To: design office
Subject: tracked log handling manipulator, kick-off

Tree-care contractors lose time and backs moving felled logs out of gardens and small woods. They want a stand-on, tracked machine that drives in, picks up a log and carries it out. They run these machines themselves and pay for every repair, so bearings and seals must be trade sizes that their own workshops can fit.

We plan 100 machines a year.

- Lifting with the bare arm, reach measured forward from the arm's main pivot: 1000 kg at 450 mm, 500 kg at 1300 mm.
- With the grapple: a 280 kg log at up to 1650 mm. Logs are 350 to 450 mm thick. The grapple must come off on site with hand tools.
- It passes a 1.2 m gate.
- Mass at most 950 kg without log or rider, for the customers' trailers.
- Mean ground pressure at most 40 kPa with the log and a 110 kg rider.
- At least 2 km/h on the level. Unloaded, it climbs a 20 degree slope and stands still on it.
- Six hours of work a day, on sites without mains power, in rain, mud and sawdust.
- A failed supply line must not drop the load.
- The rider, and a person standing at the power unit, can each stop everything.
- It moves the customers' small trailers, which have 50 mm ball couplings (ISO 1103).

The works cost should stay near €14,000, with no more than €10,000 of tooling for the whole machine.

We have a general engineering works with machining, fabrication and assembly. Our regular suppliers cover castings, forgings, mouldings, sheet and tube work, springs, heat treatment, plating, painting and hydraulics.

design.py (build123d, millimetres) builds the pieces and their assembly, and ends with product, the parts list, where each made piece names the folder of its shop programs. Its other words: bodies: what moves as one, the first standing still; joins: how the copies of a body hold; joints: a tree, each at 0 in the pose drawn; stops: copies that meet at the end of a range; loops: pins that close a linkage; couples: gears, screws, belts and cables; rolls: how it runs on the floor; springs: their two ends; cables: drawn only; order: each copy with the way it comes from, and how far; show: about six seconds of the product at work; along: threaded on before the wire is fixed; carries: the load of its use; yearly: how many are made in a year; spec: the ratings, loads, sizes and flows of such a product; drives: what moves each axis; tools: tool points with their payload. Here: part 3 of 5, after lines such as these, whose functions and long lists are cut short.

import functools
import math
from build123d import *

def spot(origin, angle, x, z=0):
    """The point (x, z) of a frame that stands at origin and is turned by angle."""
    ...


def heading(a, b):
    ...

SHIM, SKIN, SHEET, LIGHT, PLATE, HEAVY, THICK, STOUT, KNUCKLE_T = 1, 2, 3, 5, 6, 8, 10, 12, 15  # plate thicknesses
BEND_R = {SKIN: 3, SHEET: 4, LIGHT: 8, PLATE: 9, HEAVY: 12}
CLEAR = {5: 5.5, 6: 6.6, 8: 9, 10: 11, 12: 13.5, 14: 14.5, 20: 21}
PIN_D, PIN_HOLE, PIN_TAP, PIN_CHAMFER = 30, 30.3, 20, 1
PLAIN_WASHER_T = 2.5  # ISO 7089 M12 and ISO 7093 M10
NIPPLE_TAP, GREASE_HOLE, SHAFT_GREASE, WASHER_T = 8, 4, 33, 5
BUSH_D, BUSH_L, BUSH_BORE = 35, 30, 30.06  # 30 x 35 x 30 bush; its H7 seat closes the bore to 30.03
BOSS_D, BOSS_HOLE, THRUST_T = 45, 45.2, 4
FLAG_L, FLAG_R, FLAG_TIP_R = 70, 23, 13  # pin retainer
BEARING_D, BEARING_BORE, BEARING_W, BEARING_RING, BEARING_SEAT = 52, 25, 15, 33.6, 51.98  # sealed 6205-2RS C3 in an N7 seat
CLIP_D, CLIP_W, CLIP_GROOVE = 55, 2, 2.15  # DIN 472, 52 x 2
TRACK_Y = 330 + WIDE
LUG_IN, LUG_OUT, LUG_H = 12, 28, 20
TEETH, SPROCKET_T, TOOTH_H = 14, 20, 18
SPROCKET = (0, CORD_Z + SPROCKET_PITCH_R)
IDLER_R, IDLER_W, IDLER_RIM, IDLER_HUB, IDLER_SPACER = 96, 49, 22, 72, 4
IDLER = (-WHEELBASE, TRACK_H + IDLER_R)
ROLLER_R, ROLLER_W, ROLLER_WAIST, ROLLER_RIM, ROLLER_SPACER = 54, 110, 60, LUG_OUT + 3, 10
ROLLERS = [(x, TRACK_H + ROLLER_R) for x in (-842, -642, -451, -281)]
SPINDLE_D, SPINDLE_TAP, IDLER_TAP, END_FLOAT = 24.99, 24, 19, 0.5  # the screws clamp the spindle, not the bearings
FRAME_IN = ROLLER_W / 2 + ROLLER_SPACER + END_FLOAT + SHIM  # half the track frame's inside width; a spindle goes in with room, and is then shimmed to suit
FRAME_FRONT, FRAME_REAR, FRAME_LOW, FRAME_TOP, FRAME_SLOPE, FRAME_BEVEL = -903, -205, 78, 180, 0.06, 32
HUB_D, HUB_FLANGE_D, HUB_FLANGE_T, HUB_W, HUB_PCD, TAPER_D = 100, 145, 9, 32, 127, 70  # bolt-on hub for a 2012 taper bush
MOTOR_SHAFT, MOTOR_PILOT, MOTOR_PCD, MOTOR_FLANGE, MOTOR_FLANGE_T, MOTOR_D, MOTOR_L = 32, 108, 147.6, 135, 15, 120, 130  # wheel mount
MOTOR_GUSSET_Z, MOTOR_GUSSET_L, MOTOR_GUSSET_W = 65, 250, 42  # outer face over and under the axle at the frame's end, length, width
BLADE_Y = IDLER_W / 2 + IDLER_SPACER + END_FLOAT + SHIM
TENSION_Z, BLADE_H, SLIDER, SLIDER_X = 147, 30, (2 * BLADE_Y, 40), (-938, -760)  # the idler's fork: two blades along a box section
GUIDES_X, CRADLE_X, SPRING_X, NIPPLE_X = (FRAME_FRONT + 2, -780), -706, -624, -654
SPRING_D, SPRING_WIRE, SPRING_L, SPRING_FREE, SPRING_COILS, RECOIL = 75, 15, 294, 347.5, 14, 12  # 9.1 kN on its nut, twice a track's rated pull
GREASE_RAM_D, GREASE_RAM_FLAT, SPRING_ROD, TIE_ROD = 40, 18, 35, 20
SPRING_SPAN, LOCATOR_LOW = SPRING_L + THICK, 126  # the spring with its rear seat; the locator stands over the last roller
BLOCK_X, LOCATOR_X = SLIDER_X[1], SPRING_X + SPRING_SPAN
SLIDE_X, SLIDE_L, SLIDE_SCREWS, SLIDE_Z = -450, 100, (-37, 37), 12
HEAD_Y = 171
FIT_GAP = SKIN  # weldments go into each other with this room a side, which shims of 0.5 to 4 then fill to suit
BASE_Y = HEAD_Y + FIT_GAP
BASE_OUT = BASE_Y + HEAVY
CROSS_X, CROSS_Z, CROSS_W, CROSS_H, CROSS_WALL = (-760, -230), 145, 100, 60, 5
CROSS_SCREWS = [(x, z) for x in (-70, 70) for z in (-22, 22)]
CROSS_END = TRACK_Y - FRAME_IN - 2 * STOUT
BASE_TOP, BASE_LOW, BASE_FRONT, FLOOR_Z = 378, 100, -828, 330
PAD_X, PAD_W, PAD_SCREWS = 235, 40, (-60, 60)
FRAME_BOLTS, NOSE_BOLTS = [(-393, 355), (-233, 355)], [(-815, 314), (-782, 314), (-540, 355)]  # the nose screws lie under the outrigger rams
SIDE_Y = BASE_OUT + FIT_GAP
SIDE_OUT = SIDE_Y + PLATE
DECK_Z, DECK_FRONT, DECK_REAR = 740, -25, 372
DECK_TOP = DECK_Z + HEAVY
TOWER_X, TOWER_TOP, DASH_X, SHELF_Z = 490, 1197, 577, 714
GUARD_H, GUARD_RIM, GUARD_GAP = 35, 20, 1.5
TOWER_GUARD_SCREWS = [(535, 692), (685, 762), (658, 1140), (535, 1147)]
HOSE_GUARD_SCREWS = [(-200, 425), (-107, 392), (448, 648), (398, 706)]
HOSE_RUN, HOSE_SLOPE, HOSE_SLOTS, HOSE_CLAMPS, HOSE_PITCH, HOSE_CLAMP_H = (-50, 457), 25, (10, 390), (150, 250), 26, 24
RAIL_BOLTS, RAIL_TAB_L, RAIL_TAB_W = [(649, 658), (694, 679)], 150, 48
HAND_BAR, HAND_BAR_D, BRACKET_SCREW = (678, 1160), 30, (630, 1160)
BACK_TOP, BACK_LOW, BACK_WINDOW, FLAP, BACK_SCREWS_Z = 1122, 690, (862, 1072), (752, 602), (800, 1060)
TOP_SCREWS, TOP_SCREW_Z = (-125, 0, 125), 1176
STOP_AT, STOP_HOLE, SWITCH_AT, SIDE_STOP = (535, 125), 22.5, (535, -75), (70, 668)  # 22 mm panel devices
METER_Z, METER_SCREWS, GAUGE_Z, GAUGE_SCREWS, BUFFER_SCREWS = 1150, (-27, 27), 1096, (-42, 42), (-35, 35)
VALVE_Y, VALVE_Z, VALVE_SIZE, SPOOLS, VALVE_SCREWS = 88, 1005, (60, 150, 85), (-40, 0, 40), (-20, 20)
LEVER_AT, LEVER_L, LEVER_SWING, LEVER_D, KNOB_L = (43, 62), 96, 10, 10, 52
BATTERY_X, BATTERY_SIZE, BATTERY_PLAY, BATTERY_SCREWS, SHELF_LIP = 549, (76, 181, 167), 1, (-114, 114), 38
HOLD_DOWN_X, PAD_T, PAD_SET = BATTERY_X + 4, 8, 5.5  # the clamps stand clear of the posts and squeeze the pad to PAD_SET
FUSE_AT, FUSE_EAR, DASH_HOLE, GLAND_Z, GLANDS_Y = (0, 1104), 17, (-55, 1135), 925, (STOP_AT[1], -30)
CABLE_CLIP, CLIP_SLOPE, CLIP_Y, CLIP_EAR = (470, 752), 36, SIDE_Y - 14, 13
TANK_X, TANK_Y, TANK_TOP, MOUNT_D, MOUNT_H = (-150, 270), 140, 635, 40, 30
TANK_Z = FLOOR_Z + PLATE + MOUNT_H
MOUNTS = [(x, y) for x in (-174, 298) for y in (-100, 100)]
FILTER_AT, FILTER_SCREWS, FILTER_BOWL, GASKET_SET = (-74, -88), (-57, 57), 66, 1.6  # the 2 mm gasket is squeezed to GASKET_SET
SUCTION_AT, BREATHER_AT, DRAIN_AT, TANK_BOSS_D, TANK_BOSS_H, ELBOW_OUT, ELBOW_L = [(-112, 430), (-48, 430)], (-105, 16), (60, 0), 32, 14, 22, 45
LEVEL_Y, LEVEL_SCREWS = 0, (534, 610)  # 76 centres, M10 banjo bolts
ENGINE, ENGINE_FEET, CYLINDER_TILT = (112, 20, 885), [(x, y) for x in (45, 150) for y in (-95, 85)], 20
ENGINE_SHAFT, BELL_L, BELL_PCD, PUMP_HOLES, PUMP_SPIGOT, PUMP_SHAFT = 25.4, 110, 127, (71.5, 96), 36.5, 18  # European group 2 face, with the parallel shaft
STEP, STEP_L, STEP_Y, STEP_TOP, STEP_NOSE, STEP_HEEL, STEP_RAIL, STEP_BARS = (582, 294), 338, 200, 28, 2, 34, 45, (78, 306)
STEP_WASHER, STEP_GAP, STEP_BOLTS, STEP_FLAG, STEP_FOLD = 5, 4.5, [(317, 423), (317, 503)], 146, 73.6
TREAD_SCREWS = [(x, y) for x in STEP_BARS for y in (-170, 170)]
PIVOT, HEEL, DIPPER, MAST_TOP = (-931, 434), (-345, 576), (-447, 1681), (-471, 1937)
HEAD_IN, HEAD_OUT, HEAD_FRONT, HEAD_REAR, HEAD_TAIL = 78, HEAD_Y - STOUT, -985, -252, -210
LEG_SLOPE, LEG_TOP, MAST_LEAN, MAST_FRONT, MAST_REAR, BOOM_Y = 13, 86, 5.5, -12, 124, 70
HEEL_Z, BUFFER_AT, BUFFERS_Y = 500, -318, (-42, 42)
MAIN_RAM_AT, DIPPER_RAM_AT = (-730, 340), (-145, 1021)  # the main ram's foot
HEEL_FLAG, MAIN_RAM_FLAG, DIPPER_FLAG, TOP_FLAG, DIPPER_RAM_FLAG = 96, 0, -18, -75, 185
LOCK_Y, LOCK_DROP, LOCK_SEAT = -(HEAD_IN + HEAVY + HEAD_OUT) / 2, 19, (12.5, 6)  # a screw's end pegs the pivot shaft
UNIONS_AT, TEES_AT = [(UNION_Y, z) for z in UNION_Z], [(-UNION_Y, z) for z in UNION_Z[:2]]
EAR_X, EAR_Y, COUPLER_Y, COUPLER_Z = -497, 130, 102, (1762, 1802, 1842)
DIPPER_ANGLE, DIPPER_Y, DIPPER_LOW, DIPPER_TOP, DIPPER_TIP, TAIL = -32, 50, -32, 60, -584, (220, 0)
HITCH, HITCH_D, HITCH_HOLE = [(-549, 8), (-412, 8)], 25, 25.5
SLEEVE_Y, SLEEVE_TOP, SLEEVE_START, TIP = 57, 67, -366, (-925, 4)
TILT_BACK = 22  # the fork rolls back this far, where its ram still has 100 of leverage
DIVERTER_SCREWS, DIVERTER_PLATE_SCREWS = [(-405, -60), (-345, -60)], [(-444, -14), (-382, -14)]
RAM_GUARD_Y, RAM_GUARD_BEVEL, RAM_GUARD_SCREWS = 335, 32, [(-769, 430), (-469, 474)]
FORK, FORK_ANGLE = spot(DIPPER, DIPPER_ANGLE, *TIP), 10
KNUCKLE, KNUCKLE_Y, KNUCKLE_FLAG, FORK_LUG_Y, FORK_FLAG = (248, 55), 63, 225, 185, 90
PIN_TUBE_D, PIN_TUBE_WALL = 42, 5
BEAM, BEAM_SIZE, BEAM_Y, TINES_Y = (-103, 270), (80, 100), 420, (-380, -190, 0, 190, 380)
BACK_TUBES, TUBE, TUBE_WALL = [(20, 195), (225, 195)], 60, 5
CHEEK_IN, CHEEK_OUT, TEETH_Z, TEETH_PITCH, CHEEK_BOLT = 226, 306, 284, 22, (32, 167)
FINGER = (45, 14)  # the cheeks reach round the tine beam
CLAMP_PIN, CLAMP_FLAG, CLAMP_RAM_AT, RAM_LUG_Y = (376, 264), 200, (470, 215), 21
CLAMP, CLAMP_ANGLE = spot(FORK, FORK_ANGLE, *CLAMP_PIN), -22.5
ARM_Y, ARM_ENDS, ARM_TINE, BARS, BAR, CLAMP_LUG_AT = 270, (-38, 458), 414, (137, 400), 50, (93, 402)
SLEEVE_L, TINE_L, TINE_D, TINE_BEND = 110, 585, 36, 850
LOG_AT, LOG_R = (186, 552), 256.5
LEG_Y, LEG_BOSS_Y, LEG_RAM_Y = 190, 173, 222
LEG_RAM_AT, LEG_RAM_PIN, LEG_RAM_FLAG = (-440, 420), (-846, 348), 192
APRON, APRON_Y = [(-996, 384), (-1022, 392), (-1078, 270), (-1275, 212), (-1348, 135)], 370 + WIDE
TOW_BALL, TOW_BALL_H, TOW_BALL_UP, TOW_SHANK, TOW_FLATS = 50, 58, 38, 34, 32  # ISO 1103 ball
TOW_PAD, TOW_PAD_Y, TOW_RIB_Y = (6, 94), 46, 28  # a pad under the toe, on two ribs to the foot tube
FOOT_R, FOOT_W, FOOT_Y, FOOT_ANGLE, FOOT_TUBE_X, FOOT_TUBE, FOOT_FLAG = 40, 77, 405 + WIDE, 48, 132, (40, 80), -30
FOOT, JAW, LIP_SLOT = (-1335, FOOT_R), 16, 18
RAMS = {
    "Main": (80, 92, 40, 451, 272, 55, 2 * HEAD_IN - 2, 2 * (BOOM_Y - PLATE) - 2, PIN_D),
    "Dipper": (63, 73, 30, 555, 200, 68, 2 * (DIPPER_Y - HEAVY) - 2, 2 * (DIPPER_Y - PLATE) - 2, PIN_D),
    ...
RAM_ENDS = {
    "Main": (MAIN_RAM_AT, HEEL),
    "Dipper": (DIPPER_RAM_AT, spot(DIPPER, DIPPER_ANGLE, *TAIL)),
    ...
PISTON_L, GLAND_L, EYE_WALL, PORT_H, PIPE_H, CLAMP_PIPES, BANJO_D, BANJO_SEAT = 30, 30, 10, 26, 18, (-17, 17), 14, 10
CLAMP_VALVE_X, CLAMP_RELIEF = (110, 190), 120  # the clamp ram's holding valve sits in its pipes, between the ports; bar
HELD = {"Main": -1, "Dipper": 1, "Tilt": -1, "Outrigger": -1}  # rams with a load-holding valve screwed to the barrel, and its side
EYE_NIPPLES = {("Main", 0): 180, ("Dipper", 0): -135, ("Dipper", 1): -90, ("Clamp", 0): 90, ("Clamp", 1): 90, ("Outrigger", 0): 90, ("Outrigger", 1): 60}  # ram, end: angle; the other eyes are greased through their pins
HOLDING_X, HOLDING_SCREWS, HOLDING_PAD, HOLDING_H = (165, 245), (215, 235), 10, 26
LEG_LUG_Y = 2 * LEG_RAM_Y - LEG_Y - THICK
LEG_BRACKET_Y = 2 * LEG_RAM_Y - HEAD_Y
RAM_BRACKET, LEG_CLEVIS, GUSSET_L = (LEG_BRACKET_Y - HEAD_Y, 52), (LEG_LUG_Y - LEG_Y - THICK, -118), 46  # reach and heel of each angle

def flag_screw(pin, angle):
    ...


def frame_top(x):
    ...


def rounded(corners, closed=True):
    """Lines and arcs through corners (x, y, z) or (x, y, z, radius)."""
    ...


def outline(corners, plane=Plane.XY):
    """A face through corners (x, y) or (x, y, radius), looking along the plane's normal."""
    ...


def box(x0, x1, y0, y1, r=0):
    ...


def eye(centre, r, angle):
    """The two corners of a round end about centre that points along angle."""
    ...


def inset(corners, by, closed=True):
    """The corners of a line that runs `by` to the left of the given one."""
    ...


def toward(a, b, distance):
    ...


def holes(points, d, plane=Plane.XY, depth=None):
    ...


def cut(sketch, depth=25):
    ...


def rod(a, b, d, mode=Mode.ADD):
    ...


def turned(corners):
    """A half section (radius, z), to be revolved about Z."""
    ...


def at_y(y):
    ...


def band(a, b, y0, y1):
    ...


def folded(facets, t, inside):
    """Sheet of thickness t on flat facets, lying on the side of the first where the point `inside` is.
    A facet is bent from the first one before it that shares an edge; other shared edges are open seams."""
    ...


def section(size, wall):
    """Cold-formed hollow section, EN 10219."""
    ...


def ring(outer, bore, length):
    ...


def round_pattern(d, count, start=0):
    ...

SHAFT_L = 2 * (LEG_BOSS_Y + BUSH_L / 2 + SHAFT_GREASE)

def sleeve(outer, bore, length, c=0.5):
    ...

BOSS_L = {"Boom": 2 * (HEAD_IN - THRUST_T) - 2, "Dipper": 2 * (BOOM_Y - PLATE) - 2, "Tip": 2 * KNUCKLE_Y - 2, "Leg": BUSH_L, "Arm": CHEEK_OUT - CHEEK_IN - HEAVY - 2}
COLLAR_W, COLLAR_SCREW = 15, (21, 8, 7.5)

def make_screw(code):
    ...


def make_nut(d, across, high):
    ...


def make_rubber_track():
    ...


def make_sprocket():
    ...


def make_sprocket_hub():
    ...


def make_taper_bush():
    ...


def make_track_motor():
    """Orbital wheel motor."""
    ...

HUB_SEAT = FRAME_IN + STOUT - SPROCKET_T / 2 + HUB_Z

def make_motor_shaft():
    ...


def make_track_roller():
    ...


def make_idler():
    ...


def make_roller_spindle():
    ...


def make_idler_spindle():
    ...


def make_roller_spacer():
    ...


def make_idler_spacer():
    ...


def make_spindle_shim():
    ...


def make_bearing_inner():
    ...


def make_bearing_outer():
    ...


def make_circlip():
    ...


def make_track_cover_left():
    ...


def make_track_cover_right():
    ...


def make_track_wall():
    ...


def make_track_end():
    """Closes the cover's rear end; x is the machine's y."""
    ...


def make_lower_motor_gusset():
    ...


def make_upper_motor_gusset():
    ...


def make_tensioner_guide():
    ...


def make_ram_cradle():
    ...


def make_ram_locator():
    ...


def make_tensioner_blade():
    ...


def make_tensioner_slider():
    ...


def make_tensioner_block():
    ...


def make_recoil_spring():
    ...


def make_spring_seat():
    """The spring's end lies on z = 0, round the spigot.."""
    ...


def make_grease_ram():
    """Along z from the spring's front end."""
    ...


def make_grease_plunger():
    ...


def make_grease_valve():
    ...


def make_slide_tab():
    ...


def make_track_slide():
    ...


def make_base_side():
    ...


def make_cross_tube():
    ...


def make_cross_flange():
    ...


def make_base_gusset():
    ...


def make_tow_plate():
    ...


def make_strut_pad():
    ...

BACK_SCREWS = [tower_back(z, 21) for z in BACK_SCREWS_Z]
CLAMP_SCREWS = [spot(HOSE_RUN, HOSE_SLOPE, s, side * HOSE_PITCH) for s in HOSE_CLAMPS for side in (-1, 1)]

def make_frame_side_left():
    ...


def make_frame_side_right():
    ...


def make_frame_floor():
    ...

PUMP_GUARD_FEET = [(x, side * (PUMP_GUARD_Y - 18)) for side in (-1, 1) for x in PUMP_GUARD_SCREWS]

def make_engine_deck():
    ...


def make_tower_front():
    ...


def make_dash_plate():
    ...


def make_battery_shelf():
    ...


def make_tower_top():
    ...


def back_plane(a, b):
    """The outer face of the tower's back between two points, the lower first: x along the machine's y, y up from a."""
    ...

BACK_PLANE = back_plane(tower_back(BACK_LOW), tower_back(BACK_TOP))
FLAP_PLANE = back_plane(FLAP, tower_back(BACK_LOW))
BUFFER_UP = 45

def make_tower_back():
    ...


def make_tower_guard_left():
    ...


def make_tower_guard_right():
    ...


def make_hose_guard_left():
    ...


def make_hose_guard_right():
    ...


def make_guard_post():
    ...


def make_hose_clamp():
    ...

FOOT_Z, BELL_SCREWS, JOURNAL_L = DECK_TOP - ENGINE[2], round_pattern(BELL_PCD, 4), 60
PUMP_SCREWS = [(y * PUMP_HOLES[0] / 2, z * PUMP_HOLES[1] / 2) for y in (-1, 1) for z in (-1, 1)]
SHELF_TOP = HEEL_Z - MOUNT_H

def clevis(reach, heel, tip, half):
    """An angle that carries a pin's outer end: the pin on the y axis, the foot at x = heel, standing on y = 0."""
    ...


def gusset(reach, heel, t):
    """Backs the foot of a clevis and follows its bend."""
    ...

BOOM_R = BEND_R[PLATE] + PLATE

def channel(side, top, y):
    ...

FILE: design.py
def make_dipper_floor():
    with BuildPart() as part:
        extrude(outline(box(DIPPER_TIP + 16, TAIL[0] - 48, PLATE - DIPPER_Y, DIPPER_Y - PLATE)), PLATE)
    return part.part


def make_extension_channel():
    top, low = [(SLEEVE_START, SLEEVE_TOP), (TIP[0] + 50, SLEEVE_TOP)], SLEEVE_TOP - BOOM_R
    with BuildPart() as part:
        add(channel([*top, (top[1][0], low), (TIP[0] + 30, low), (TIP[0] - 38, TIP[1] + 36, 32), (TIP[0] - 38, DIPPER_LOW, 32), (SLEEVE_START, DIPPER_LOW, 8)], top, SLEEVE_Y))
        holes([TIP], BOSS_HOLE, Plane.XZ)
        holes(HITCH, HITCH_HOLE, Plane.XZ)
        holes(DIVERTER_PLATE_SCREWS, 6, at_y(-SLEEVE_Y), 7)
    return part.part

def make_extension_floor():
    with BuildPart() as part:
        extrude(outline(box(TIP[0] + 40, DIPPER_TIP - 12, PLATE - SLEEVE_Y, SLEEVE_Y - PLATE)), PLATE)
    return part.part


TILT_STOP = spot(TIP, FORK_ANGLE - DIPPER_ANGLE - TILT_BACK, *KNUCKLE)  # the tilt ram's eye, with the fork rolled back
TILT_STOP_Y, SADDLE_PLAY = RAMS["Tilt"][1] / 2 + 4, 0.3  # with the fork tipped right forward, the barrel sinks between the saddles


def make_tilt_stop():
    """One of two saddles that take the ram's eye, each side of its rod.."""
    (x, z), r = TILT_STOP, PIN_D / 2 + EYE_WALL
    with BuildPart() as part:
        with BuildSketch():
            add(outline([(x - 24, SLEEVE_TOP), (x + 56, SLEEVE_TOP), (x + 36, z - 10, 6), (x - 4, z - 10), (x - 4, z - r - 2)]))
            with Locations(spot(TILT_STOP, heading(TIP, TILT_STOP), 0, SADDLE_PLAY)):
                Circle(r + SADDLE_PLAY, mode=Mode.SUBTRACT)
        extrude(amount=THICK)
    return part.part


HITCH_GRIP, CLEVIS_GRIP = 2 * SLEEVE_Y + PLATE, 2 * (RAM_LUG_Y + HEAVY)
HITCH_CROSS, LINCH_HOLE, LINCH_R, LINCH_WIRE = HITCH_GRIP + 3.1, 6.5, 17, 2.5


def make_hitch_pin():
    with BuildPart() as part:
        revolve(turned([(0, 16), (17, 16, 2), (17, 0), (HITCH_D / 2, 0), (HITCH_D / 2, -HITCH_GRIP - 12), (HITCH_D / 2 - 3, -HITCH_GRIP - 16), (0, -HITCH_GRIP - 16)]), Axis.Z)
        rod((-20, 0, -HITCH_CROSS), (20, 0, -HITCH_CROSS), LINCH_HOLE, Mode.SUBTRACT)
        handle = rounded([(0, -12, 10), (0, -28, 10, 9), (56, -28, 10, 14), (56, 28, 10, 14), (0, 28, 10, 9), (0, 12, 10)], closed=False)
        with BuildSketch(Plane(handle @ 0, z_dir=handle % 0)):
            Circle(3.5)
        sweep(path=handle)
    return part.part


def make_linch_ring():
    """Sprung down over the hitch pin's end.."""
    with BuildPart() as part:
        with Locations((LINCH_R - (HITCH_D + LINCH_WIRE) / 2, 0, -5)):
            Torus(LINCH_R, LINCH_WIRE / 2)
    return part.part


def make_linch_pin():
    """DIN 11023, along x through the hitch pin.."""
    with BuildPart() as part:
        rod((-24, 0, 0), (14, 0, 0), 6)
        extrude(outline(box(HITCH_D / 2, 25, -9, 3, 2), Plane.XZ), 5, both=True)
        add(make_linch_ring(), mode=Mode.SUBTRACT)
    return part.part


def make_diverter_plate():
    with BuildPart() as part:
        extrude(outline([(-425, -86, 10), (-328, -86, 10), (-328, -30, 10), (-385, 42, 20), (-460, 42, 15), (-460, -30, 15)]), PLATE)
        holes(HITCH[1:], HITCH_HOLE)
        holes(DIVERTER_PLATE_SCREWS, CLEAR[6])
        holes(DIVERTER_SCREWS, 6)
    return part.part


DIVERTER_T, DIVERTER_ENDS, DIVERTER_PORTS = 44, (-445, -305), (-72, -48)
DIVERTER_INLETS, COIL_AT, COIL_H = [(x, -110, 22) for x in (-387, -363)], (-375, -60), 22


def make_diverter():
    """Six-port solenoid valve: the auxiliary pair goes to tilt or to clamp."""
    with BuildPart() as part:
        extrude(outline(box(-418, -332, -86, -34, 3)), DIVERTER_T)
        for z in DIVERTER_PORTS:
            rod((DIVERTER_ENDS[0], z, 30), (DIVERTER_ENDS[1], z, 30), 16)
        for x, y, z in DIVERTER_INLETS:
            rod((x, -60, z), (x, y, z), 16)
        rod((*COIL_AT, DIVERTER_T), (*COIL_AT, DIVERTER_T + COIL_H), 38)
        holes(DIVERTER_SCREWS, CLEAR[6])
    return part.part


# ---- Grapple
def make_knuckle_plate():
    x, z = BACK_TUBES[1]
    low = z - TUBE / 2
    with BuildPart() as part:
        extrude(outline([(-42, 38, 36), (-38, -60, 50), (50, -104, 90), (160, -76, 150), (245, -15, 120), (305, 50, 40), (x + 24, low), (x - 24, low), (198, 90, 40), (188, 15, 40), (115, -22, 60), (40, 42, 30)]), KNUCKLE_T)
        holes([(0, 0), KNUCKLE], PIN_HOLE)
        holes([flag_screw(KNUCKLE, KNUCKLE_FLAG)], 10)
    return part.part


def make_fork_lug():
    x, z = BACK_TUBES[0]
    low = z - TUBE / 2
    with BuildPart() as part:
        extrude(outline([(-48, -46, 44), (46, -46, 44), (x + 26, low), (x - TUBE / 2, low), (x - TUBE / 2, z + 20), (-50, z + 20, 6)]), THICK)
        holes([(0, 0)], PIN_HOLE)
        holes([flag_screw((0, 0), FORK_FLAG)], 10)
    return part.part


def make_pin_tube():
    return ring(PIN_TUBE_D, PIN_TUBE_D - 2 * PIN_TUBE_WALL, FORK_LUG_Y - KNUCKLE_Y - KNUCKLE_T)


def make_back_tube():
    with BuildPart() as part:
        extrude(section((TUBE, TUBE), TUBE_WALL), CHEEK_OUT, both=True)
    return part.part


def make_tine_beam():
    with BuildPart() as part:
        extrude(section(BEAM_SIZE, LIGHT), BEAM_Y - LIGHT, both=True)
        holes([(0, y) for y in TINES_Y], BOSS_HOLE, Plane.XZ)
    return part.part


def end_cap(size, t):
    with BuildPart() as part:
        with BuildSketch():
            RectangleRounded(size[0] - 2, size[1] - 2, 6)
        extrude(amount=t)
    return part.part


def make_beam_cap():
    return end_cap(BEAM_SIZE, LIGHT)


def make_arm_cap():
    return end_cap((TUBE, TUBE), SHEET)


def cheek():
    x = BEAM[0] + BEAM_SIZE[0] / 2
    teeth = [c for k in range(12, 0, -1) for c in ((k * TEETH_PITCH + TEETH_PITCH / 2, TEETH_Z + 10), (k * TEETH_PITCH, TEETH_Z))]
    (reach, deep), r, (rear, front) = FINGER, 1.5 * LIGHT, (BEAM[1] + s * (BEAM_SIZE[1] / 2 + 0.2) for s in (-1, 1))
    jaw = [(x + 55, TEETH_Z, 15), (x + 14, front + deep, 15), (x - reach, front + deep, 5), (x - reach, front), (x, front, r), (x, rear, r), (x - reach, rear), (x - reach, rear - deep, 5), (x, rear - 2 * deep, 12)]
    return outline([(x, 128, 12), (265, 128, 10), (272, 158, 10), (398, 190, 15), (414, 300, 30), (310, 296), (13 * TEETH_PITCH, TEETH_Z), *teeth, *jaw])


def tube_window(x, z):
    half = TUBE / 2 + 0.2
    return outline(box(x - half, x + half, z - half, z + half, 1.5 * TUBE_WALL))


def make_inner_cheek():
    with BuildPart() as part:
        extrude(cheek(), HEAVY)
        holes([CLAMP_PIN], PIN_HOLE)
        for x, z in BACK_TUBES:
            cut(tube_window(x, z))
    return part.part


def make_outer_cheek():
    with BuildPart() as part:
        extrude(cheek(), HEAVY)
        holes([CLAMP_PIN], PIN_HOLE)
        holes([flag_screw(CLAMP_PIN, CLAMP_FLAG)], CLEAR[10])
        holes([CHEEK_BOLT], CLEAR[12])
    return part.part


def make_cheek_pad():
    with BuildPart() as part:
        extrude(outline(box(-52, 80, 136, 204, 10)), THICK)
        holes([CHEEK_BOLT], 12)
    return part.part


def make_clamp_ram_lug():
    x, z = BACK_TUBES[1]
    with BuildPart() as part:
        extrude(outline([(x - 44, z - 44, 14), (x + 44, z - 44, 40), *eye(CLAMP_RAM_AT, 29, -3), (320, TEETH_Z - 4, 60), (x - 44, TEETH_Z - 4, 12)]), HEAVY)
        cut(tube_window(x, z))
        holes([CLAMP_RAM_AT], HITCH_HOLE)
    return part.part


def make_clamp_arm():
    with BuildPart() as part:
        extrude(Pos(0, 0, ARM_ENDS[0]) * section((TUBE, TUBE), TUBE_WALL), ARM_ENDS[1] - ARM_ENDS[0] - SHEET)
        holes([(0, 0)], BOSS_HOLE, Plane.XZ)
        holes([(0, ARM_TINE)], BOSS_HOLE, Plane.YZ)
    return part.part


def make_clamp_bar():
    with BuildPart() as part:
        extrude(section((BAR, BAR), TUBE_WALL), ARM_Y - TUBE / 2, both=True)
    return part.part


def make_clamp_lug():
    z, h = BARS[1], BAR / 2
    with BuildPart() as part:
        extrude(outline([(h, z - h + 4), (h, z + h), (-h + 8, z + h), (-h + 8, z + h + 16, 8), (55, z + h + 16, 30), *eye(CLAMP_LUG_AT, 29, -8)[::-1], (50, z - h - 4, 15)]), HEAVY)
        holes([CLAMP_LUG_AT], HITCH_HOLE)
    return part.part


def make_tine_sleeve():
    """Weld-in cone sleeve; z = 0 is the nut's seat."""
    with BuildPart() as part:
        revolve(turned([(10.5, 0), (BOSS_D / 2, 0), (BOSS_D / 2, SLEEVE_L), (TINE_D / 2, SLEEVE_L), (12, 12), (10.5, 12)]), Axis.Z)
    return part.part


def tine(straight):
    """Forged tine on a cone with an M20 thread; the bent one curves toward +x after `straight`."""
    def place(s):
        turn = math.degrees(max(s - straight, 0) / TINE_BEND)
        x, z = spot((TINE_BEND, SLEEVE_L + min(s, straight)), 180 - turn, TINE_BEND)
        return Plane((x, 0, z), (0, 1, 0), (math.sin(math.radians(turn)), 0, math.cos(math.radians(turn))))
    rows = [(0, TINE_D, TINE_D), (60, 34, 37), (140, 28, 37), (230, 25, 34), (320, 23, 30), (410, 20, 26), (500, 17, 21), (555, 13, 15), (TINE_L, 4, 5)]  # along, wide, deep
    with BuildPart() as part:
        for s, wide, deep in rows:
            with BuildSketch(place(s)):
                Ellipse(wide / 2, deep / 2)
        loft()
        revolve(turned([(0, -22), (10, -22), (10, 14), (12 + 12 / (SLEEVE_L - 12), 14), (TINE_D / 2, SLEEVE_L), (TINE_D / 2 + 2, SLEEVE_L), (TINE_D / 2 + 2, SLEEVE_L + 2), (TINE_D / 2 - 1, SLEEVE_L + 5), (0, SLEEVE_L + 5)]), Axis.Z)
    return part.part


def make_fork_tine():
    return tine(100)


def make_clamp_tine():
    return tine(TINE_L)


def make_log():
    rows = [(-1770, 272, -8, -50), (-1100, 254, 0, -34), (-420, LOG_R, 0, 0), (420, LOG_R, 0, 0), (1000, 256, 16, -44), (1600, 260, 40, -100)]  # y, radius, off centre in x and z
    with BuildPart() as part:
        for y, r, x, z in rows:
            with BuildSketch(at_y(y)):
                with Locations((x, z)):
                    Circle(r)
        loft(ruled=True)
    return part.part


# ---- Outrigger
APRON_UNDER = inset(APRON, LIGHT, closed=False)
TOE = back_plane(APRON[4], APRON[3])  # its z looks under the apron


def foot(x, z):
    return spot(FOOT, FOOT_ANGLE, x, z)


def make_outrigger_apron():
    with BuildPart() as part:
        toe = [(*corner, 12) if corner[0] == APRON[4][0] else corner for corner in band(*APRON[3:], -APRON_Y, APRON_Y)]
        add(folded([toe if k == 3 else band(APRON[k], APRON[k + 1], -APRON_Y, APRON_Y) for k in (2, 1, 3, 0)], LIGHT, (-1200, 0, 0)))
        holes([(0, TOW_BALL_UP)], CLEAR[20], TOE, 7)
        for side in (-1, 1):  # the legs run on through slots in the lip, so that their edges have no notch
            cut(outline(box(side * (LEG_Y - 1), side * (LEG_Y + THICK + 1), -LIP_SLOT, LIP_SLOT), back_plane(APRON[1], spot(APRON[1], heading(APRON[2], APRON[1]), 1))), 40)
    return part.part


def make_tow_ball():
    with BuildPart() as part:
        revolve(turned([(0, -TOW_SHANK), (10, -TOW_SHANK), (10, 0), (19, 0), (19, 22, 2), (14, 27), (14, TOW_BALL_H), (0, TOW_BALL_H)]), Axis.Z)
        with Locations((0, 0, TOW_BALL_H)):
            Sphere(TOW_BALL / 2)
        for side in (-1, 1):
            extrude(outline(box(side * TOW_FLATS / 2, side * TOW_BALL, -TOW_BALL, TOW_BALL), Plane.XY.offset(8)), 19, mode=Mode.SUBTRACT)
    return part.part


def make_tow_pad():
    with BuildPart() as part:
        extrude(outline(box(-TOW_PAD_Y, TOW_PAD_Y, *TOW_PAD, 6)), HEAVY)
        holes([(0, TOW_BALL_UP)], CLEAR[20])
    return part.part


def make_tow_rib():
    front, rear = (spot(APRON[4], heading(APRON[4], APRON[3]), up, -LIGHT - HEAVY) for up in (TOW_PAD[0] + 4, TOW_PAD[1] - 2))
    (x, z), wide = (FOOT_TUBE_X - FOOT_TUBE[0] / 2, FOOT_TUBE[1] / 2), FOOT_TUBE[0]
    with BuildPart() as part:
        extrude(outline([front, rear, foot(x + wide - 8, z), (*foot(x, z), TUBE_WALL), foot(x, 10 - z), (*foot(x - 14, 10 - z), 6), (*spot(front, FOOT_ANGLE, 0, -16), 10)]), HEAVY)
    return part.part


def make_outrigger_leg():
    """Its lower end is a jaw that takes the foot tube on three sides.."""
    _, a, b, c, toe = APRON_UNDER
    front, back, half, r = FOOT_TUBE_X - FOOT_TUBE[0] / 2 + 8, FOOT_TUBE_X + FOOT_TUBE[0] / 2, FOOT_TUBE[1] / 2 + 0.3, 1.5 * TUBE_WALL
    jaw = [toward(c, toe, 62), foot(front, half), (*foot(back, half), r), (*foot(back, -half), r), foot(front, -half), (*foot(front, -half - JAW), 8), (*foot(back + 14, -half - JAW), 30)]
    with BuildPart() as part:
        extrude(outline([*eye(PIVOT, 36, 105), a, (*b, BEND_R[LIGHT] + LIGHT), (*c, BEND_R[LIGHT]), *jaw, (-986, 176, 40), (-920, 290, 80), *eye(LEG_RAM_PIN, 34, 16), (-880, 410, 30)]), THICK)
        holes([PIVOT], BOSS_HOLE)
        holes([LEG_RAM_PIN], PIN_HOLE)
    return part.part


def make_leg_clevis():
    return clevis(*LEG_CLEVIS, 28, 26)


def make_clevis_gusset():
    return gusset(*LEG_CLEVIS, HEAVY)


def make_foot_tube():
    with BuildPart() as part:
        extrude(section(FOOT_TUBE, TUBE_WALL), FOOT_Y - HEAVY, both=True)
    return part.part


def make_foot_inner():
    x = FOOT_TUBE_X - FOOT_TUBE[0] / 2
    with BuildPart() as part:
        extrude(outline([*eye((0, 0), 34, 180), (x, -34), (x, 34)]), HEAVY)
        holes([(0, 0)], PIN_HOLE)
    return part.part


def make_foot_outer():
    x = FOOT_TUBE_X + FOOT_TUBE[0] / 2 + 4
    with BuildPart() as part:
        extrude(outline([*eye((0, 0), 34, 180), (60, -52, 30), (x, -44, 12), (x, 44, 12)]), HEAVY)
        holes([(0, 0)], PIN_HOLE)
        holes([flag_screw((0, 0), FOOT_FLAG)], CLEAR[10])
    return part.part


def make_foot_roller():
    return sleeve(2 * FOOT_R, PIN_HOLE, FOOT_W, 2)


# ---- Rams: x along the ram, y along its pins, ports toward `up`
def ram_ports(name):
    bore, barrel, rod_d, closed, stroke, nose = RAMS[name][:6]
    return 65, closed - nose - 35


def eye_nipple(name, end):
    """The seat of the nipple in a ram's eye."""
    return Rot(0, 90 - EYE_NIPPLES[name, end], 0) * Pos(0, 0, RAMS[name][8] / 2 + EYE_WALL)


def ram_eye(name, end):
    wide, pin_d = RAMS[name][6 + end], RAMS[name][8]
    rod((0, -wide / 2, 0), (0, wide / 2, 0), pin_d + 2 * EYE_WALL)
    holes([(0, 0)], pin_d + 0.06, Plane.XZ)
    if (name, end) in EYE_NIPPLES:
        rod((0, 0, 0), eye_nipple(name, end).position, 8, Mode.SUBTRACT)


def hex_cap(at, up, across, high):
    with BuildSketch(Plane(at, (1, 0, 0), (0, 0, up)), mode=Mode.PRIVATE) as sketch:
        RegularPolygon(across / 2, 6, major_radius=False)
    extrude(sketch.sketch, high)


def make_ram_barrel(name, up=1):
    bore, barrel, rod_d, closed, stroke, nose, wide = RAMS[name][:7]
    end, r = closed - nose, barrel / 2
    bottom = end - GLAND_L - PISTON_L - stroke
    with BuildPart() as part:
        revolve(outline([(40, 0), (40, r, 4), (end, r, 2), (end, rod_d / 2 + 0.03), (end - GLAND_L, rod_d / 2 + 0.03), (end - GLAND_L, bore / 2), (bottom, bore / 2), (bottom, 0)]), Axis.X)
        rod((0, 0, 0), (42, 0, 0), min(38, wide - 4))
        ram_eye(name, 0)
        for x in ram_ports(name):
            rod((x, 0, up * (r - 3)), (x, 0, up * (r + (PORT_H if name in HELD else BANJO_SEAT))), 20)
        if name == "Clamp":
            holes([(x, 0, r + BANJO_SEAT) for x in ram_ports(name)], BANJO_D, depth=BANJO_SEAT + 2)
        else:
            for x in ram_ports(name) if name != "Dipper" else ():  # the dipper ram's ports lie against the mast
                hex_cap((x, 0, up * (r + PORT_H)), up, 17, 6)
            extrude(outline(box(*HOLDING_X, -12, 12), Plane.XY.offset(up * (r - 3))), up * (HOLDING_PAD + 3))
            holes([(x, 0, up * (r + HOLDING_PAD)) for x in HOLDING_SCREWS], 6, depth=HOLDING_PAD)
    return part.part


def make_clamp_ram_pipes():
    """A banjo on each port, the holding valve between them, and its pipes, clipped together at the barrel's end."""
    _, barrel, _, closed, _, nose = RAMS["Clamp"][:6]
    r, z, end = barrel / 2, barrel / 2 + PIPE_H, closed - nose
    with BuildPart() as part:
        extrude(outline(box(*CLAMP_VALVE_X, -25, 25, 2), Plane.XY.offset(r + 4)), PORT_H + 2)
        for x, y, face in zip(ram_ports("Clamp"), CLAMP_PIPES, CLAMP_VALVE_X):
            rod((x, 0, r), (x, 0, z), BANJO_D)
            rod((x, 0, r + BANJO_SEAT), (x, 0, r + PORT_H), 22)
            with BuildSketch(Plane.XY.offset(r + PORT_H)):
                with Locations((x, 0)):
                    RegularPolygon(8.5, 6, major_radius=False)
            extrude(amount=6)
            rod((x, 0, z), (face, 0, z), 10)
            rod((CLAMP_VALVE_X[1], y, z), (end, y, z), 10)
        extrude(outline(box(end - 18, end - 6, *CLAMP_PIPES), Plane.XY.offset(z)), 3, both=True)
    return part.part


def make_ram_rod(name):
    bore, barrel, rod_d, closed, stroke, nose = RAMS[name][:6]
    back = nose + GLAND_L + stroke
    with BuildPart() as part:
        rod((0, 0, 0), (-back, 0, 0), rod_d)
        rod((-back, 0, 0), (-back - PISTON_L, 0, 0), bore - 0.06)
        ram_eye(name, 1)
    return part.part


def holding_ports(name, up):
    """Where the two hoses meet the valve, and the way they leave."""
    z = up * (RAMS[name][1] / 2 + HOLDING_PAD + HOLDING_H / 2)
    if name == "Tilt":
        return [((x, -40, z), (0, -1, 0)) for x in (HOLDING_X[0] + 12, HOLDING_X[0] + 34)]
    if name == "Outrigger":
        return [((x, 0, z + up * HOLDING_H), (0, 0, up)) for x in (HOLDING_X[0] + 12, HOLDING_X[0] + 34)]
    return [((HOLDING_X[0] - 14, y, z), (-1, 0, 0)) for y in (-32, 32)]


def make_holding_valve(name, up=1):
    """Counterbalance block, piped to both ports of its ram."""
    r, (first, last) = RAMS[name][1] / 2, ram_ports(name)
    z = up * (r + PIPE_H)
    with BuildPart() as part:
        extrude(outline(box(*HOLDING_X, -22, 22, 2), Plane.XY.offset(up * (r + HOLDING_PAD))), up * HOLDING_H)
        for a, b in ((first + 10, HOLDING_X[0]), (HOLDING_X[1], last - 10)):
            rod((a, 0, z), (b, 0, z), 10)
        for x in (HOLDING_X[0] - 16, HOLDING_X[1]):
            rod((x, 0, z), (x + 16, 0, z), 18)
        for (x, y, height), way in holding_ports(name, up):
            if way[0]:
                rod((HOLDING_X[0] + 12, 0, height), (HOLDING_X[0] + 12, y + math.copysign(8, y), height), 17)
                rod((HOLDING_X[0] + 12, y, height), (x, y, height), 15)
            else:
                rod((x, y, height), Vector(x, y, height) - Vector(way) * HOLDING_H, 17)
        if name == "Tilt":  # its two adjusters stand on top
            for (x, _, _), _ in holding_ports(name, up):
                hex_cap((x, 0, up * (r + HOLDING_PAD + HOLDING_H)), up, 17, 22)
        holes([(x, 0) for x in HOLDING_SCREWS], CLEAR[6])
    return part.part


# ---- Places
SIDES = (-1, 1)  # left, right


def link(at, angle=0, y=0):
    return Pos(at[0], y, at[1]) * Rot(0, -angle, 0)


def across(at, y, way, angle=0):
    """z along way * y, at (x, z) = at."""
    return link(at, angle, y) * Rot(-90 * way, 0, 0)


def pair(y, t, frame=Location()):
    """Two plates drawn in side view, with their inner faces at -y and y."""
    return [frame * across((0, 0), -y, -1), frame * across((0, 0), y + t, -1)]


def athwart(x):
    """A plate drawn as seen from behind, with its front face at x."""
    return Plane.YZ.offset(x).location


def handed(x, t, side, y=0):
    """The same for a plate whose -x is its outboard side."""
    return Pos(0, y, 0) * (athwart(x) if side < 0 else Pos(x + t, 0, 0) * Rot(0, 0, 180) * athwart(0))


def both_sides(points, y, frame=Location()):
    """Screws whose heads look outward."""
    return [frame * across(p, s * y, s) for s in SIDES for p in points]


def down(x, y, z):
    return Pos(x, y, z) * Rot(180, 0, 0)


def beside_motors(up):
    """A gusset over (1) or under (-1) each motor's nose, splayed by the frame's slope."""
    root = link((FRAME_REAR + PLATE, SPROCKET[1] + up * MOTOR_GUSSET_Z), up * math.degrees(math.atan(FRAME_SLOPE)))
    return [root * Pos(0, s * (TRACK_Y - FRAME_IN), -(up + s) * HEAVY / 2) * Rot(90 - 90 * s, 0, 0) for s in SIDES]


def ram_place(name, end, y=0):
    return link(RAM_ENDS[name][end], heading(*RAM_ENDS[name]), y)


def copies(piece, places):
    return [place * piece for place in places]


ON_DIPPER, ON_FORK, ON_CLAMP = link(DIPPER, DIPPER_ANGLE), link(FORK, FORK_ANGLE), link(CLAMP, CLAMP_ANGLE)
ON_FOOT, ON_STEP, ON_ENGINE, HERE = link(FOOT, FOOT_ANGLE), link(STEP), Pos(*ENGINE), Location()
ON_PUMP = ON_ENGINE * Pos(-BELL_L, 0, 0)
ON_SLIDE = link((SLIDE_X, frame_top(SLIDE_X) - FRAME_BEVEL), math.degrees(math.atan(FRAME_SLOPE))) * Pos(0, 0, FRAME_BEVEL)
ON_DIVERTER = ON_DIPPER * across((0, 0), -SLEEVE_Y - PLATE, -1)
ON_FILTER = Pos(*FILTER_AT, TANK_TOP + GASKET_SET)
BATTERY_Z = SHELF_Z + PLATE + PAD_SET
VALVES = [Pos(DASH_X + HEAVY, s * VALVE_Y, VALVE_Z) for s in SIDES]
LEVERS = [v * Pos(LEVER_AT[0], y, LEVER_AT[1]) for v in VALVES for y in SPOOLS]
STOPS = [(Pos(*STOP_AT, TOWER_TOP), SKIN), (across(SIDE_STOP, SIDE_OUT, 1), PLATE)]
MOTORS = [across(SPROCKET, s * (TRACK_Y - FRAME_IN - STOUT), s) for s in SIDES]
HUBS = [across(SPROCKET, s * (TRACK_Y - SPROCKET_T / 2), s) for s in SIDES]
WHEELS = [(across(p, s * TRACK_Y, s), ROLLER_W) for s in SIDES for p in ROLLERS] + [(across(IDLER, s * TRACK_Y, s), IDLER_W) for s in SIDES]
WHEEL_ENDS = [place * turn * Pos(0, 0, width / 2) for place, width in WHEELS for turn in (HERE, Rot(180, 0, 0))]  # outboard, inboard
BOSSES = [(HERE, PIVOT, 0, "Boom"), (ON_DIPPER, (0, 0), 0, "Dipper"), (ON_DIPPER, TIP, 0, "Tip"), *[(ON_CLAMP, (0, 0), s * ARM_Y, "Arm") for s in SIDES]]
BUSHES = [frame * across(at, y + s * (BOSS_L[name] / 2 - BUSH_L), s) for frame, at, y, name in BOSSES for s in SIDES] + both_sides([PIVOT], LEG_BOSS_Y)
TINES = [ON_FORK * Pos(BEAM[0], y, BEAM[1] - SLEEVE_L / 2) for y in TINES_Y] + [ON_CLAMP * Pos(SLEEVE_L / 2 - 5, s * ARM_Y, ARM_TINE) * Rot(0, -90, 0) for s in SIDES]
HITCHES = [ON_DIPPER * across(p, -SLEEVE_Y - PLATE, -1, angle) for p, angle in zip(HITCH, (250, 195))]
LINCHES = [place * Pos(0, 0, -HITCH_CROSS) for place in HITCHES]
WASHERS = [m * Pos(0, 0, HUB_SEAT + HUB_W) for m in MOTORS] + both_sides(RAM_ENDS["Clamp"], CLEVIS_GRIP / 2)
UNIONS = [handed(HEAD_REAR, 0, 1, y) * Pos(0, z) for y, z in UNIONS_AT + TEES_AT]
COLLARS = both_sides([PIVOT], LEG_BOSS_Y + BUSH_L + 0.5)
ON_FUSE = athwart(DASH_X + HEAVY) * Pos(*FUSE_AT)
BOSS_PLACES = {"Boom": across(PIVOT, -BOSS_L["Boom"] / 2, 1, 150), "Tip": across(FORK, -BOSS_L["Tip"] / 2, 1, DIPPER_ANGLE + 180)}
TANK_BOSSES = [*[handed(TANK_X[0], 0, 1, y) * Pos(0, z) for y, z in SUCTION_AT], Pos(*BREATHER_AT, TANK_TOP), down(*DRAIN_AT, TANK_Z)]
*COUPLERS, ON_SOCKET = [Pos(EAR_X - HEAVY, COUPLER_Y, z) * Rot(0, -90, 0) for z in COUPLER_Z]
RAM_BRACKETS = [link(LEG_RAM_AT, 0, s * HEAD_Y) * Rot(90 + 90 * s, 0, 0) for s in SIDES]
LEG_CLEVISES = [link(LEG_RAM_PIN, LEG_RAM_FLAG - 180, s * (LEG_Y + THICK)) * Rot(90 + 90 * s, 0, 0) for s in SIDES]
GAUGE_BOLTS = [Pos(TANK_X[0] - 17, LEVEL_Y, z) * Rot(0, -90, 0) for z in LEVEL_SCREWS]
GLANDS = [Pos(TOWER_X, y, GLAND_Z) * Rot(0, -90, 0) for y in GLANDS_Y]
CABLE_CLIPS = [across(CABLE_CLIP, s * SIDE_Y, -s, CLIP_SLOPE + 90) for s in SIDES]
GREASE_RAMS = [athwart(SPRING_X) * Pos(s * TRACK_Y, TENSION_Z) * Rot(0, 0, 90 - 90 * s) for s in SIDES]
HOSE_CLAMP_PLACES = [across(p, s * SIDE_OUT, s, HOSE_SLOPE) for s in SIDES for p in CLAMP_SCREWS]
ON_TOE = TOE.location * Pos(0, TOW_BALL_UP)
RAM_Y = {name: [s * LEG_RAM_Y for s in SIDES] if name == "Outrigger" else [0] for name in RAMS}
HELD_RAMS = [(name, k, ram_place(name, 0, y) * Rot(90 - 90 * up, 0, 0)) for name, up in HELD.items() for k, y in enumerate(RAM_Y[name], 1)]
GREASED_EYES = [(name, k, end, ram_place(name, end, y) * eye_nipple(name, end)) for name, end in EYE_NIPPLES for k, y in enumerate(RAM_Y[name], 1)]
FEET_Y = [s * (FOOT_Y - HEAVY - 0.7 - k * (FOOT_W + 0.6)) for s in SIDES for k in (0, 1)]

# Retained pins: piece, body, side of the retainer, place
PINS = [
    ("Long pin", "frame", 1, across(MAIN_RAM_AT, HEAD_IN + HEAVY, 1, MAIN_RAM_FLAG)),
    ("Heel pin", "boom", 1, across(HEEL, BOOM_Y + PLATE, 1, HEEL_FLAG)),
    ("Arm pin", "boom", 1, across(DIPPER, BOOM_Y, 1, DIPPER_FLAG)),
    ("Heel pin", "boom", -1, across(MAST_TOP, -BOOM_Y - PLATE, -1, TOP_FLAG)),
    ("Knuckle pin", "fork", -1, ON_FORK * across(KNUCKLE, -KNUCKLE_Y - KNUCKLE_T, -1, KNUCKLE_FLAG)),
    ("Dipper ram pin", "boom", 1, across(DIPPER_RAM_AT, DIPPER_Y, 1, DIPPER_RAM_FLAG)),
    ("Dipper ram pin", "dipper", 1, ON_DIPPER * across(TAIL, DIPPER_Y, 1, 180)),
    ("Fork pin", "fork", -1, ON_FORK * across((0, 0), -FORK_LUG_Y - THICK, -1, FORK_FLAG)),
    *[("Clamp pin", "fork", s, ON_FORK * across(CLAMP_PIN, s * (CHEEK_OUT + HEAVY), s, CLAMP_FLAG)) for s in SIDES],
    *[("Outrigger base pin", "frame", s, across(LEG_RAM_AT, s * (LEG_BRACKET_Y + HEAVY), s, 180)) for s in SIDES],
    *[("Outrigger rod pin", "outrigger", s, across(LEG_RAM_PIN, s * (LEG_LUG_Y + HEAVY), s, LEG_RAM_FLAG)) for s in SIDES],
    *[("Long pin", "outrigger", s, ON_FOOT * across((0, 0), s * FOOT_Y, s, FOOT_FLAG)) for s in SIDES],
    *[("Step pin", "frame", s, across(STEP, s * (STEP_Y + STEP_GAP + PLATE), s, STEP_FLAG)) for s in SIDES],
]
# A retainer's screw is tapped into 10 mm or more; through a thinner plate it is a bolt with a nut
FLAG_PLATES = [HEAVY, 2 * PLATE, PLATE + HEAVY, 2 * PLATE, KNUCKLE_T, HEAVY, PLATE, THICK, *[HEAVY] * 8, PLATE, PLATE]
TAPPED, BOLTED = ([k for k, t in enumerate(FLAG_PLATES, 1) if (t >= THICK) == thick] for thick in (True, False))
RETAINER_NUTS = [PINS[k - 1][3] * down(FLAG_L, 0, -FLAG_PLATES[k - 1]) for k in BOLTED]

NIPPLES = [PINS[2][3] * down(0, 0, -2 * BOOM_Y), PINS[3][3] * down(0, 0, -2 * (BOOM_Y + PLATE)), PINS[4][3] * down(0, 0, -2 * (KNUCKLE_Y + KNUCKLE_T)), *[p[3] * down(0, 0, CHEEK_IN - CHEEK_OUT - HEAVY) for p in PINS[8:10]], *both_sides([PIVOT], SHAFT_L / 2),
           *[place * Pos(BOSS_D / 2, 0, BOSS_L[name] / 2) * Rot(0, 90, 0) for name, place in BOSS_PLACES.items()], PINS[1][3] * down(0, 0, -2 * (BOOM_Y + PLATE))]

# Screws, all set with medium thread lock: standard size, places
SCREWS = {
    "Pin screw": ("ISO4017 M10x20", [p[3] * Pos(0, 0, PLATE + PLAIN_WASHER_T) for p in PINS]),
    "Lock screw": ("ISO4017 M12x20", [down(PIVOT[0], LOCK_Y, PIVOT[1] - LOCK_DROP - STOUT)]),
    "Retainer screw": ("ISO4017 M10x20", [PINS[k - 1][3] * Pos(FLAG_L, 0, PLATE) for k in TAPPED]),

    "Retainer bolt": ("ISO4017 M10x25", [PINS[k - 1][3] * Pos(FLAG_L, 0, PLATE) for k in BOLTED]),
    "Spindle screw": ("ISO4017 M12x25", [end * Pos(0, 0, rise + END_FLOAT + SHIM) for end, rise in zip(WHEEL_ENDS, [ROLLER_SPACER + LIGHT + PLAIN_WASHER_T, ROLLER_SPACER + STOUT] * 8 + [IDLER_SPACER + THICK + PLAIN_WASHER_T, IDLER_SPACER + THICK] * 2)]),
    "Plunger screw": ("ISO4762 M10x25", [g * down(0, 0, BLOCK_X - SPRING_X) for g in GREASE_RAMS]),
    "Sprocket screw": ("ISO4762 M8x20", [hub * Pos(*p, SPROCKET_T + HUB_FLANGE_T) for hub in HUBS for p in round_pattern(HUB_PCD, 6, 30)]),
    "Motor screw": ("ISO4762 M12x30", [m * down(*p, -MOTOR_FLANGE_T) for m in MOTORS for p in round_pattern(MOTOR_PCD, 4, 45)]),
    "Slide screw": ("ISO4017 M8x25", both_sides([(x, SLIDE_Z) for x in SLIDE_SCREWS], TRACK_Y + LUG_OUT + 2 + PLATE, ON_SLIDE)),
    "Track frame screw": ("ISO4017 M12x25", [across((x + dx, CROSS_Z + dz), s * CROSS_END, -s) for s in SIDES for x in CROSS_X for dx, dz in CROSS_SCREWS]),
    "Frame screw": ("ISO4017 M12x35", both_sides(FRAME_BOLTS, SIDE_OUT + PLAIN_WASHER_T)),
    "Nose screw": ("ISO4017 M12x25", both_sides(NOSE_BOLTS, BASE_OUT)),
    "Strut screw": ("ISO4017 M10x25", [down(PAD_X + PAD_W / 2, y, FLOOR_Z - HEAVY) for y in PAD_SCREWS]),
    "Step bolt": ("ISO4017 M12x30", both_sides(STEP_BOLTS, SIDE_OUT + PLAIN_WASHER_T)),
    "Tread screw": ("ISO7380 M6x10", [ON_STEP * Pos(*p, STEP_TOP - 2) for p in TREAD_SCREWS]),
    "Mount screw": ("ISO4017 M8x16", [down(*p, FLOOR_Z) for p in MOUNTS]),
    "Tank screw": ("ISO4017 M8x12", [Pos(*p, TANK_Z + SHEET) for p in MOUNTS]),
    "Filter screw": ("ISO4762 M6x20", [ON_FILTER * Pos(x, 0, 10) for x in FILTER_SCREWS]),
    "Engine screw": ("ISO4017 M10x25", [down(ENGINE[0] + x, ENGINE[1] + y, DECK_Z) for x, y in ENGINE_FEET]),
    "Bell screw": ("ISO4762 M8x25", [ON_ENGINE * Pos(-12, *p) * Rot(0, -90, 0) for p in BELL_SCREWS]),
    "Pump screw": ("ISO4762 M8x30", [ON_PUMP * Pos(-18, *p) * Rot(0, -90, 0) for p in PUMP_SCREWS]),
    "Pump guard screw": ("ISO4017 M8x12", [Pos(*p, DECK_TOP + SKIN) for p in PUMP_GUARD_FEET]),
    "Valve screw": ("ISO4762 M8x70", [v * Pos(VALVE_SIZE[0], y, 0) * Rot(0, 90, 0) for v in VALVES for y in VALVE_SCREWS]),
    "Battery screw": ("ISO7380 M6x10", [Pos(HOLD_DOWN_X, y, SHELF_Z + PLATE + SKIN) for y in BATTERY_SCREWS]),
    "Collar screw": ("ISO4762 M6x20", [c * Pos(*COLLAR_SCREW) * Rot(-90, 0, 0) for c in COLLARS]),
    "Fuse screw": ("ISO7380 M5x10", [ON_FUSE * Pos(0, FUSE_EAR, 3)]),
    "Clip screw": ("ISO7380 M5x10", [clip * Pos(CLIP_EAR, 0, 3) for clip in CABLE_CLIPS]),
    "Washer screw": ("ISO4017 M8x16", [w * Pos(0, 0, WASHER_T) for w in WASHERS]),
    "Holding valve screw": ("ISO4762 M6x35", [place * Pos(x, 0, RAMS[name][1] / 2 + HOLDING_PAD + HOLDING_H) for name, k, place in HELD_RAMS for x in HOLDING_SCREWS]),
    "Meter screw": ("ISO7380 M5x10", [athwart(DASH_X + HEAVY) * Pos(y, METER_Z, 5) for y in METER_SCREWS]),
    "Gauge screw": ("ISO7380 M6x16", [BACK_PLANE.location * Pos(y, GAUGE_Z - BACK_LOW, 7) for y in GAUGE_SCREWS]),
    "Flap screw": ("ISO7380 M6x16", [FLAP_PLANE.location * Pos(y, BUFFER_UP, 7) for y in BUFFER_SCREWS]),
    "Top screw": ("ISO7380 M6x10", [Pos(TOWER_X - SKIN, y, TOP_SCREW_Z) * Rot(0, -90, 0) for y in TOP_SCREWS]),
    "Back screw": ("ISO7380 M6x20", both_sides(BACK_SCREWS, SIDE_OUT)),
    "Rail screw": ("ISO7380 M10x20", both_sides(RAIL_BOLTS, SIDE_OUT + PLATE) + both_sides([BRACKET_SCREW], SIDE_OUT)),
    "Hand bar screw": ("ISO7380 M10x25", both_sides([HAND_BAR], SIDE_OUT)),
    "Hose clamp screw": ("ISO7380 M6x30", both_sides(CLAMP_SCREWS, SIDE_OUT + HOSE_CLAMP_H)),
    "Guard screw": ("ISO7380 M8x10", both_sides(TOWER_GUARD_SCREWS + HOSE_GUARD_SCREWS, SIDE_OUT + GUARD_H)),
    "Ram guard screw": ("ISO4017 M10x16", both_sides(RAM_GUARD_SCREWS, RAM_GUARD_Y)),
    "Buffer screw": ("ISO4017 M10x20", [down(BUFFER_AT, y, SHELF_TOP - HEAVY) for y in BUFFERS_Y]),
    "Diverter plate screw": ("ISO7380 M6x12", [ON_DIVERTER * Pos(*p) for p in DIVERTER_PLATE_SCREWS]),
    "Diverter screw": ("ISO4762 M6x50", [ON_DIVERTER * Pos(*p, DIVERTER_T) for p in DIVERTER_SCREWS]),
    "Cheek screw": ("ISO4017 M12x16", both_sides([CHEEK_BOLT], CHEEK_OUT + HEAVY + THICK, ON_FORK)),
}
WASHERED = [(name, k) for name, step in (("Spindle screw", 2), ("Frame screw", 1), ("Step bolt", 1)) for k in range(1, len(SCREWS[name][1]) + 1, step)]
WELD_NUTS = [place * down(0, 0, -grip - SHEET) for name, grip in (("Filter screw", 10 + GASKET_SET), ("Top screw", SKIN), ("Flap screw", 7), ("Gauge screw", 7), ("Back screw", PLATE + FIT_GAP)) for place in SCREWS[name][1]]


def screws(name):
    return copies(make_screw(SCREWS[name][0]), SCREWS[name][1])


def pins(name, piece):
    return copies(piece, [p[3] for p in PINS if p[0] == name])


if __name__ == "__main__":
    tracks = [s * TRACK_Y for s in SIDES]
    assembly = Compound(children=[
        *copies(make_base_side(), pair(BASE_Y, HEAVY)),  # Base side
        *copies(make_cross_tube(), [across((x, CROSS_Z), 0, -1) for x in CROSS_X]),  # Cross tube
        *copies(make_cross_flange(), both_sides([(x, CROSS_Z) for x in CROSS_X], CROSS_END)),  # Cross flange
        *copies(make_base_gusset(), [handed(x - HEAVY / 2, HEAVY, -s) for s in SIDES for x in CROSS_X]),  # Base gusset
        athwart(BASE_FRONT + 6) * make_tow_plate(),  # Tow plate-1
        Pos(0, 0, FLOOR_Z - HEAVY) * make_strut_pad(),  # Strut pad-1
        *copies(make_track_wall(), pair(TRACK_Y - FRAME_IN - STOUT, STOUT)),  # Track wall
        Pos(0, -TRACK_Y, 0) * make_track_cover_left(),  # Track cover left-1
        Pos(0, TRACK_Y, 0) * make_track_cover_right(),  # Track cover right-1
        *copies(make_track_end(), [handed(FRAME_REAR, PLATE, s, s * TRACK_Y) for s in SIDES]),  # Track end
        *copies(make_lower_motor_gusset(), beside_motors(-1)),  # Lower motor gusset
        *copies(make_upper_motor_gusset(), beside_motors(1)),  # Upper motor gusset
        *copies(make_tensioner_guide(), [handed(x, PLATE, s, s * TRACK_Y) for s in SIDES for x in GUIDES_X]),  # Tensioner guide
        *copies(make_ram_cradle(), [handed(CRADLE_X, PLATE, s, s * TRACK_Y) for s in SIDES]),  # Ram cradle
        *copies(make_ram_locator(), [handed(LOCATOR_X, THICK, s, s * TRACK_Y) for s in SIDES]),  # Ram locator
        *copies(make_slide_tab(), pair(TRACK_Y + LUG_OUT + 2, PLATE, ON_SLIDE)),  # Slide tab
        *copies(make_track_slide(), pair(TRACK_Y + LUG_OUT - 18, 20, ON_SLIDE)),  # Track slide
        *copies(make_tensioner_blade(), [p for y in tracks for p in pair(BLADE_Y, THICK, Pos(0, y, 0))]),  # Tensioner blade
        *copies(make_tensioner_slider(), [athwart(SLIDER_X[0]) * Pos(y, TENSION_Z) for y in tracks]),  # Tensioner slider
        *copies(make_tensioner_block(), [athwart(BLOCK_X) * Pos(y, TENSION_Z) for y in tracks]),  # Tensioner block
        *copies(make_recoil_spring(), GREASE_RAMS),  # Recoil spring
        *copies(make_spring_seat(), GREASE_RAMS + [g * down(0, 0, SPRING_L) for g in GREASE_RAMS]),  # Spring seat
        *copies(make_grease_ram(), GREASE_RAMS),  # Grease ram
        *copies(make_grease_plunger(), GREASE_RAMS),  # Grease plunger
        *copies(make_nut(TIE_ROD, 30, 20), [g * Pos(0, 0, SPRING_SPAN + THICK) for g in GREASE_RAMS]),  # Spring nut
        *copies(make_grease_valve(), both_sides([(NIPPLE_X, TENSION_Z)], TRACK_Y + GREASE_RAM_FLAT)),  # Grease valve
        *copies(make_track_roller(), [w[0] for w in WHEELS[:8]]),  # Track roller
        *copies(make_idler(), [w[0] for w in WHEELS[8:]]),  # Idler
        *copies(make_roller_spindle(), [w[0] for w in WHEELS[:8]]),  # Roller spindle
        *copies(make_idler_spindle(), [w[0] for w in WHEELS[8:]]),  # Idler spindle
        *copies(make_roller_spacer(), WHEEL_ENDS[:16]),  # Roller spacer
        *copies(make_idler_spacer(), WHEEL_ENDS[16:]),  # Idler spacer
        *copies(make_spindle_shim(), [end * Pos(0, 0, spacer + END_FLOAT) for end, spacer in zip(WHEEL_ENDS, [ROLLER_SPACER] * 16 + [IDLER_SPACER] * 4)]),  # Spindle shim
        *copies(make_bearing_inner(), [e * Pos(0, 0, -BEARING_W) for e in WHEEL_ENDS]),  # Bearing inner
        *copies(make_bearing_outer(), [e * Pos(0, 0, -BEARING_W) for e in WHEEL_ENDS]),  # Bearing outer
        *copies(make_circlip(), [e * Pos(0, 0, -BEARING_W - CLIP_W) for e in WHEEL_ENDS]),  # Circlip
        *copies(make_track_motor(), MOTORS),  # Track motor
        *copies(make_motor_shaft(), MOTORS),  # Motor shaft
        *copies(make_taper_bush(), HUBS),  # Taper bush
        *copies(make_sprocket_hub(), HUBS),  # Sprocket hub
        *copies(make_sprocket(), HUBS),  # Sprocket
        *copies(make_rubber_track(), [across((0, 0), y, -1) for y in tracks]),  # Rubber track
        pair(SIDE_Y, PLATE)[0] * make_frame_side_left(),  # Frame side left-1
        pair(SIDE_Y, PLATE)[1] * make_frame_side_right(),  # Frame side right-1
        Pos(0, 0, FLOOR_Z) * make_frame_floor(),  # Frame floor-1
        HERE * make_engine_deck(),  # Engine deck-1
        athwart(TOWER_X) * make_tower_front(),  # Tower front-1
        athwart(DASH_X) * make_dash_plate(),  # Dash plate-1
        HERE * make_battery_shelf(),  # Battery shelf-1
        *copies(make_guard_post(), both_sides(TOWER_GUARD_SCREWS + HOSE_GUARD_SCREWS, SIDE_OUT)),  # Guard post
        HERE * make_tower_top(),  # Tower top-1
        HERE * make_tower_back(),  # Tower back-1
        Pos(0, -SIDE_OUT, 0) * make_tower_guard_left(),  # Tower guard left-1
        Pos(0, SIDE_OUT, 0) * make_tower_guard_right(),  # Tower guard right-1
        Pos(0, -SIDE_OUT, 0) * make_hose_guard_left(),  # Hose guard left-1
        Pos(0, SIDE_OUT, 0) * make_hose_guard_right(),  # Hose guard right-1
        *copies(make_hose_clamp(), HOSE_CLAMP_PLACES[0:4:2] + HOSE_CLAMP_PLACES[4:]),  # Hose clamp
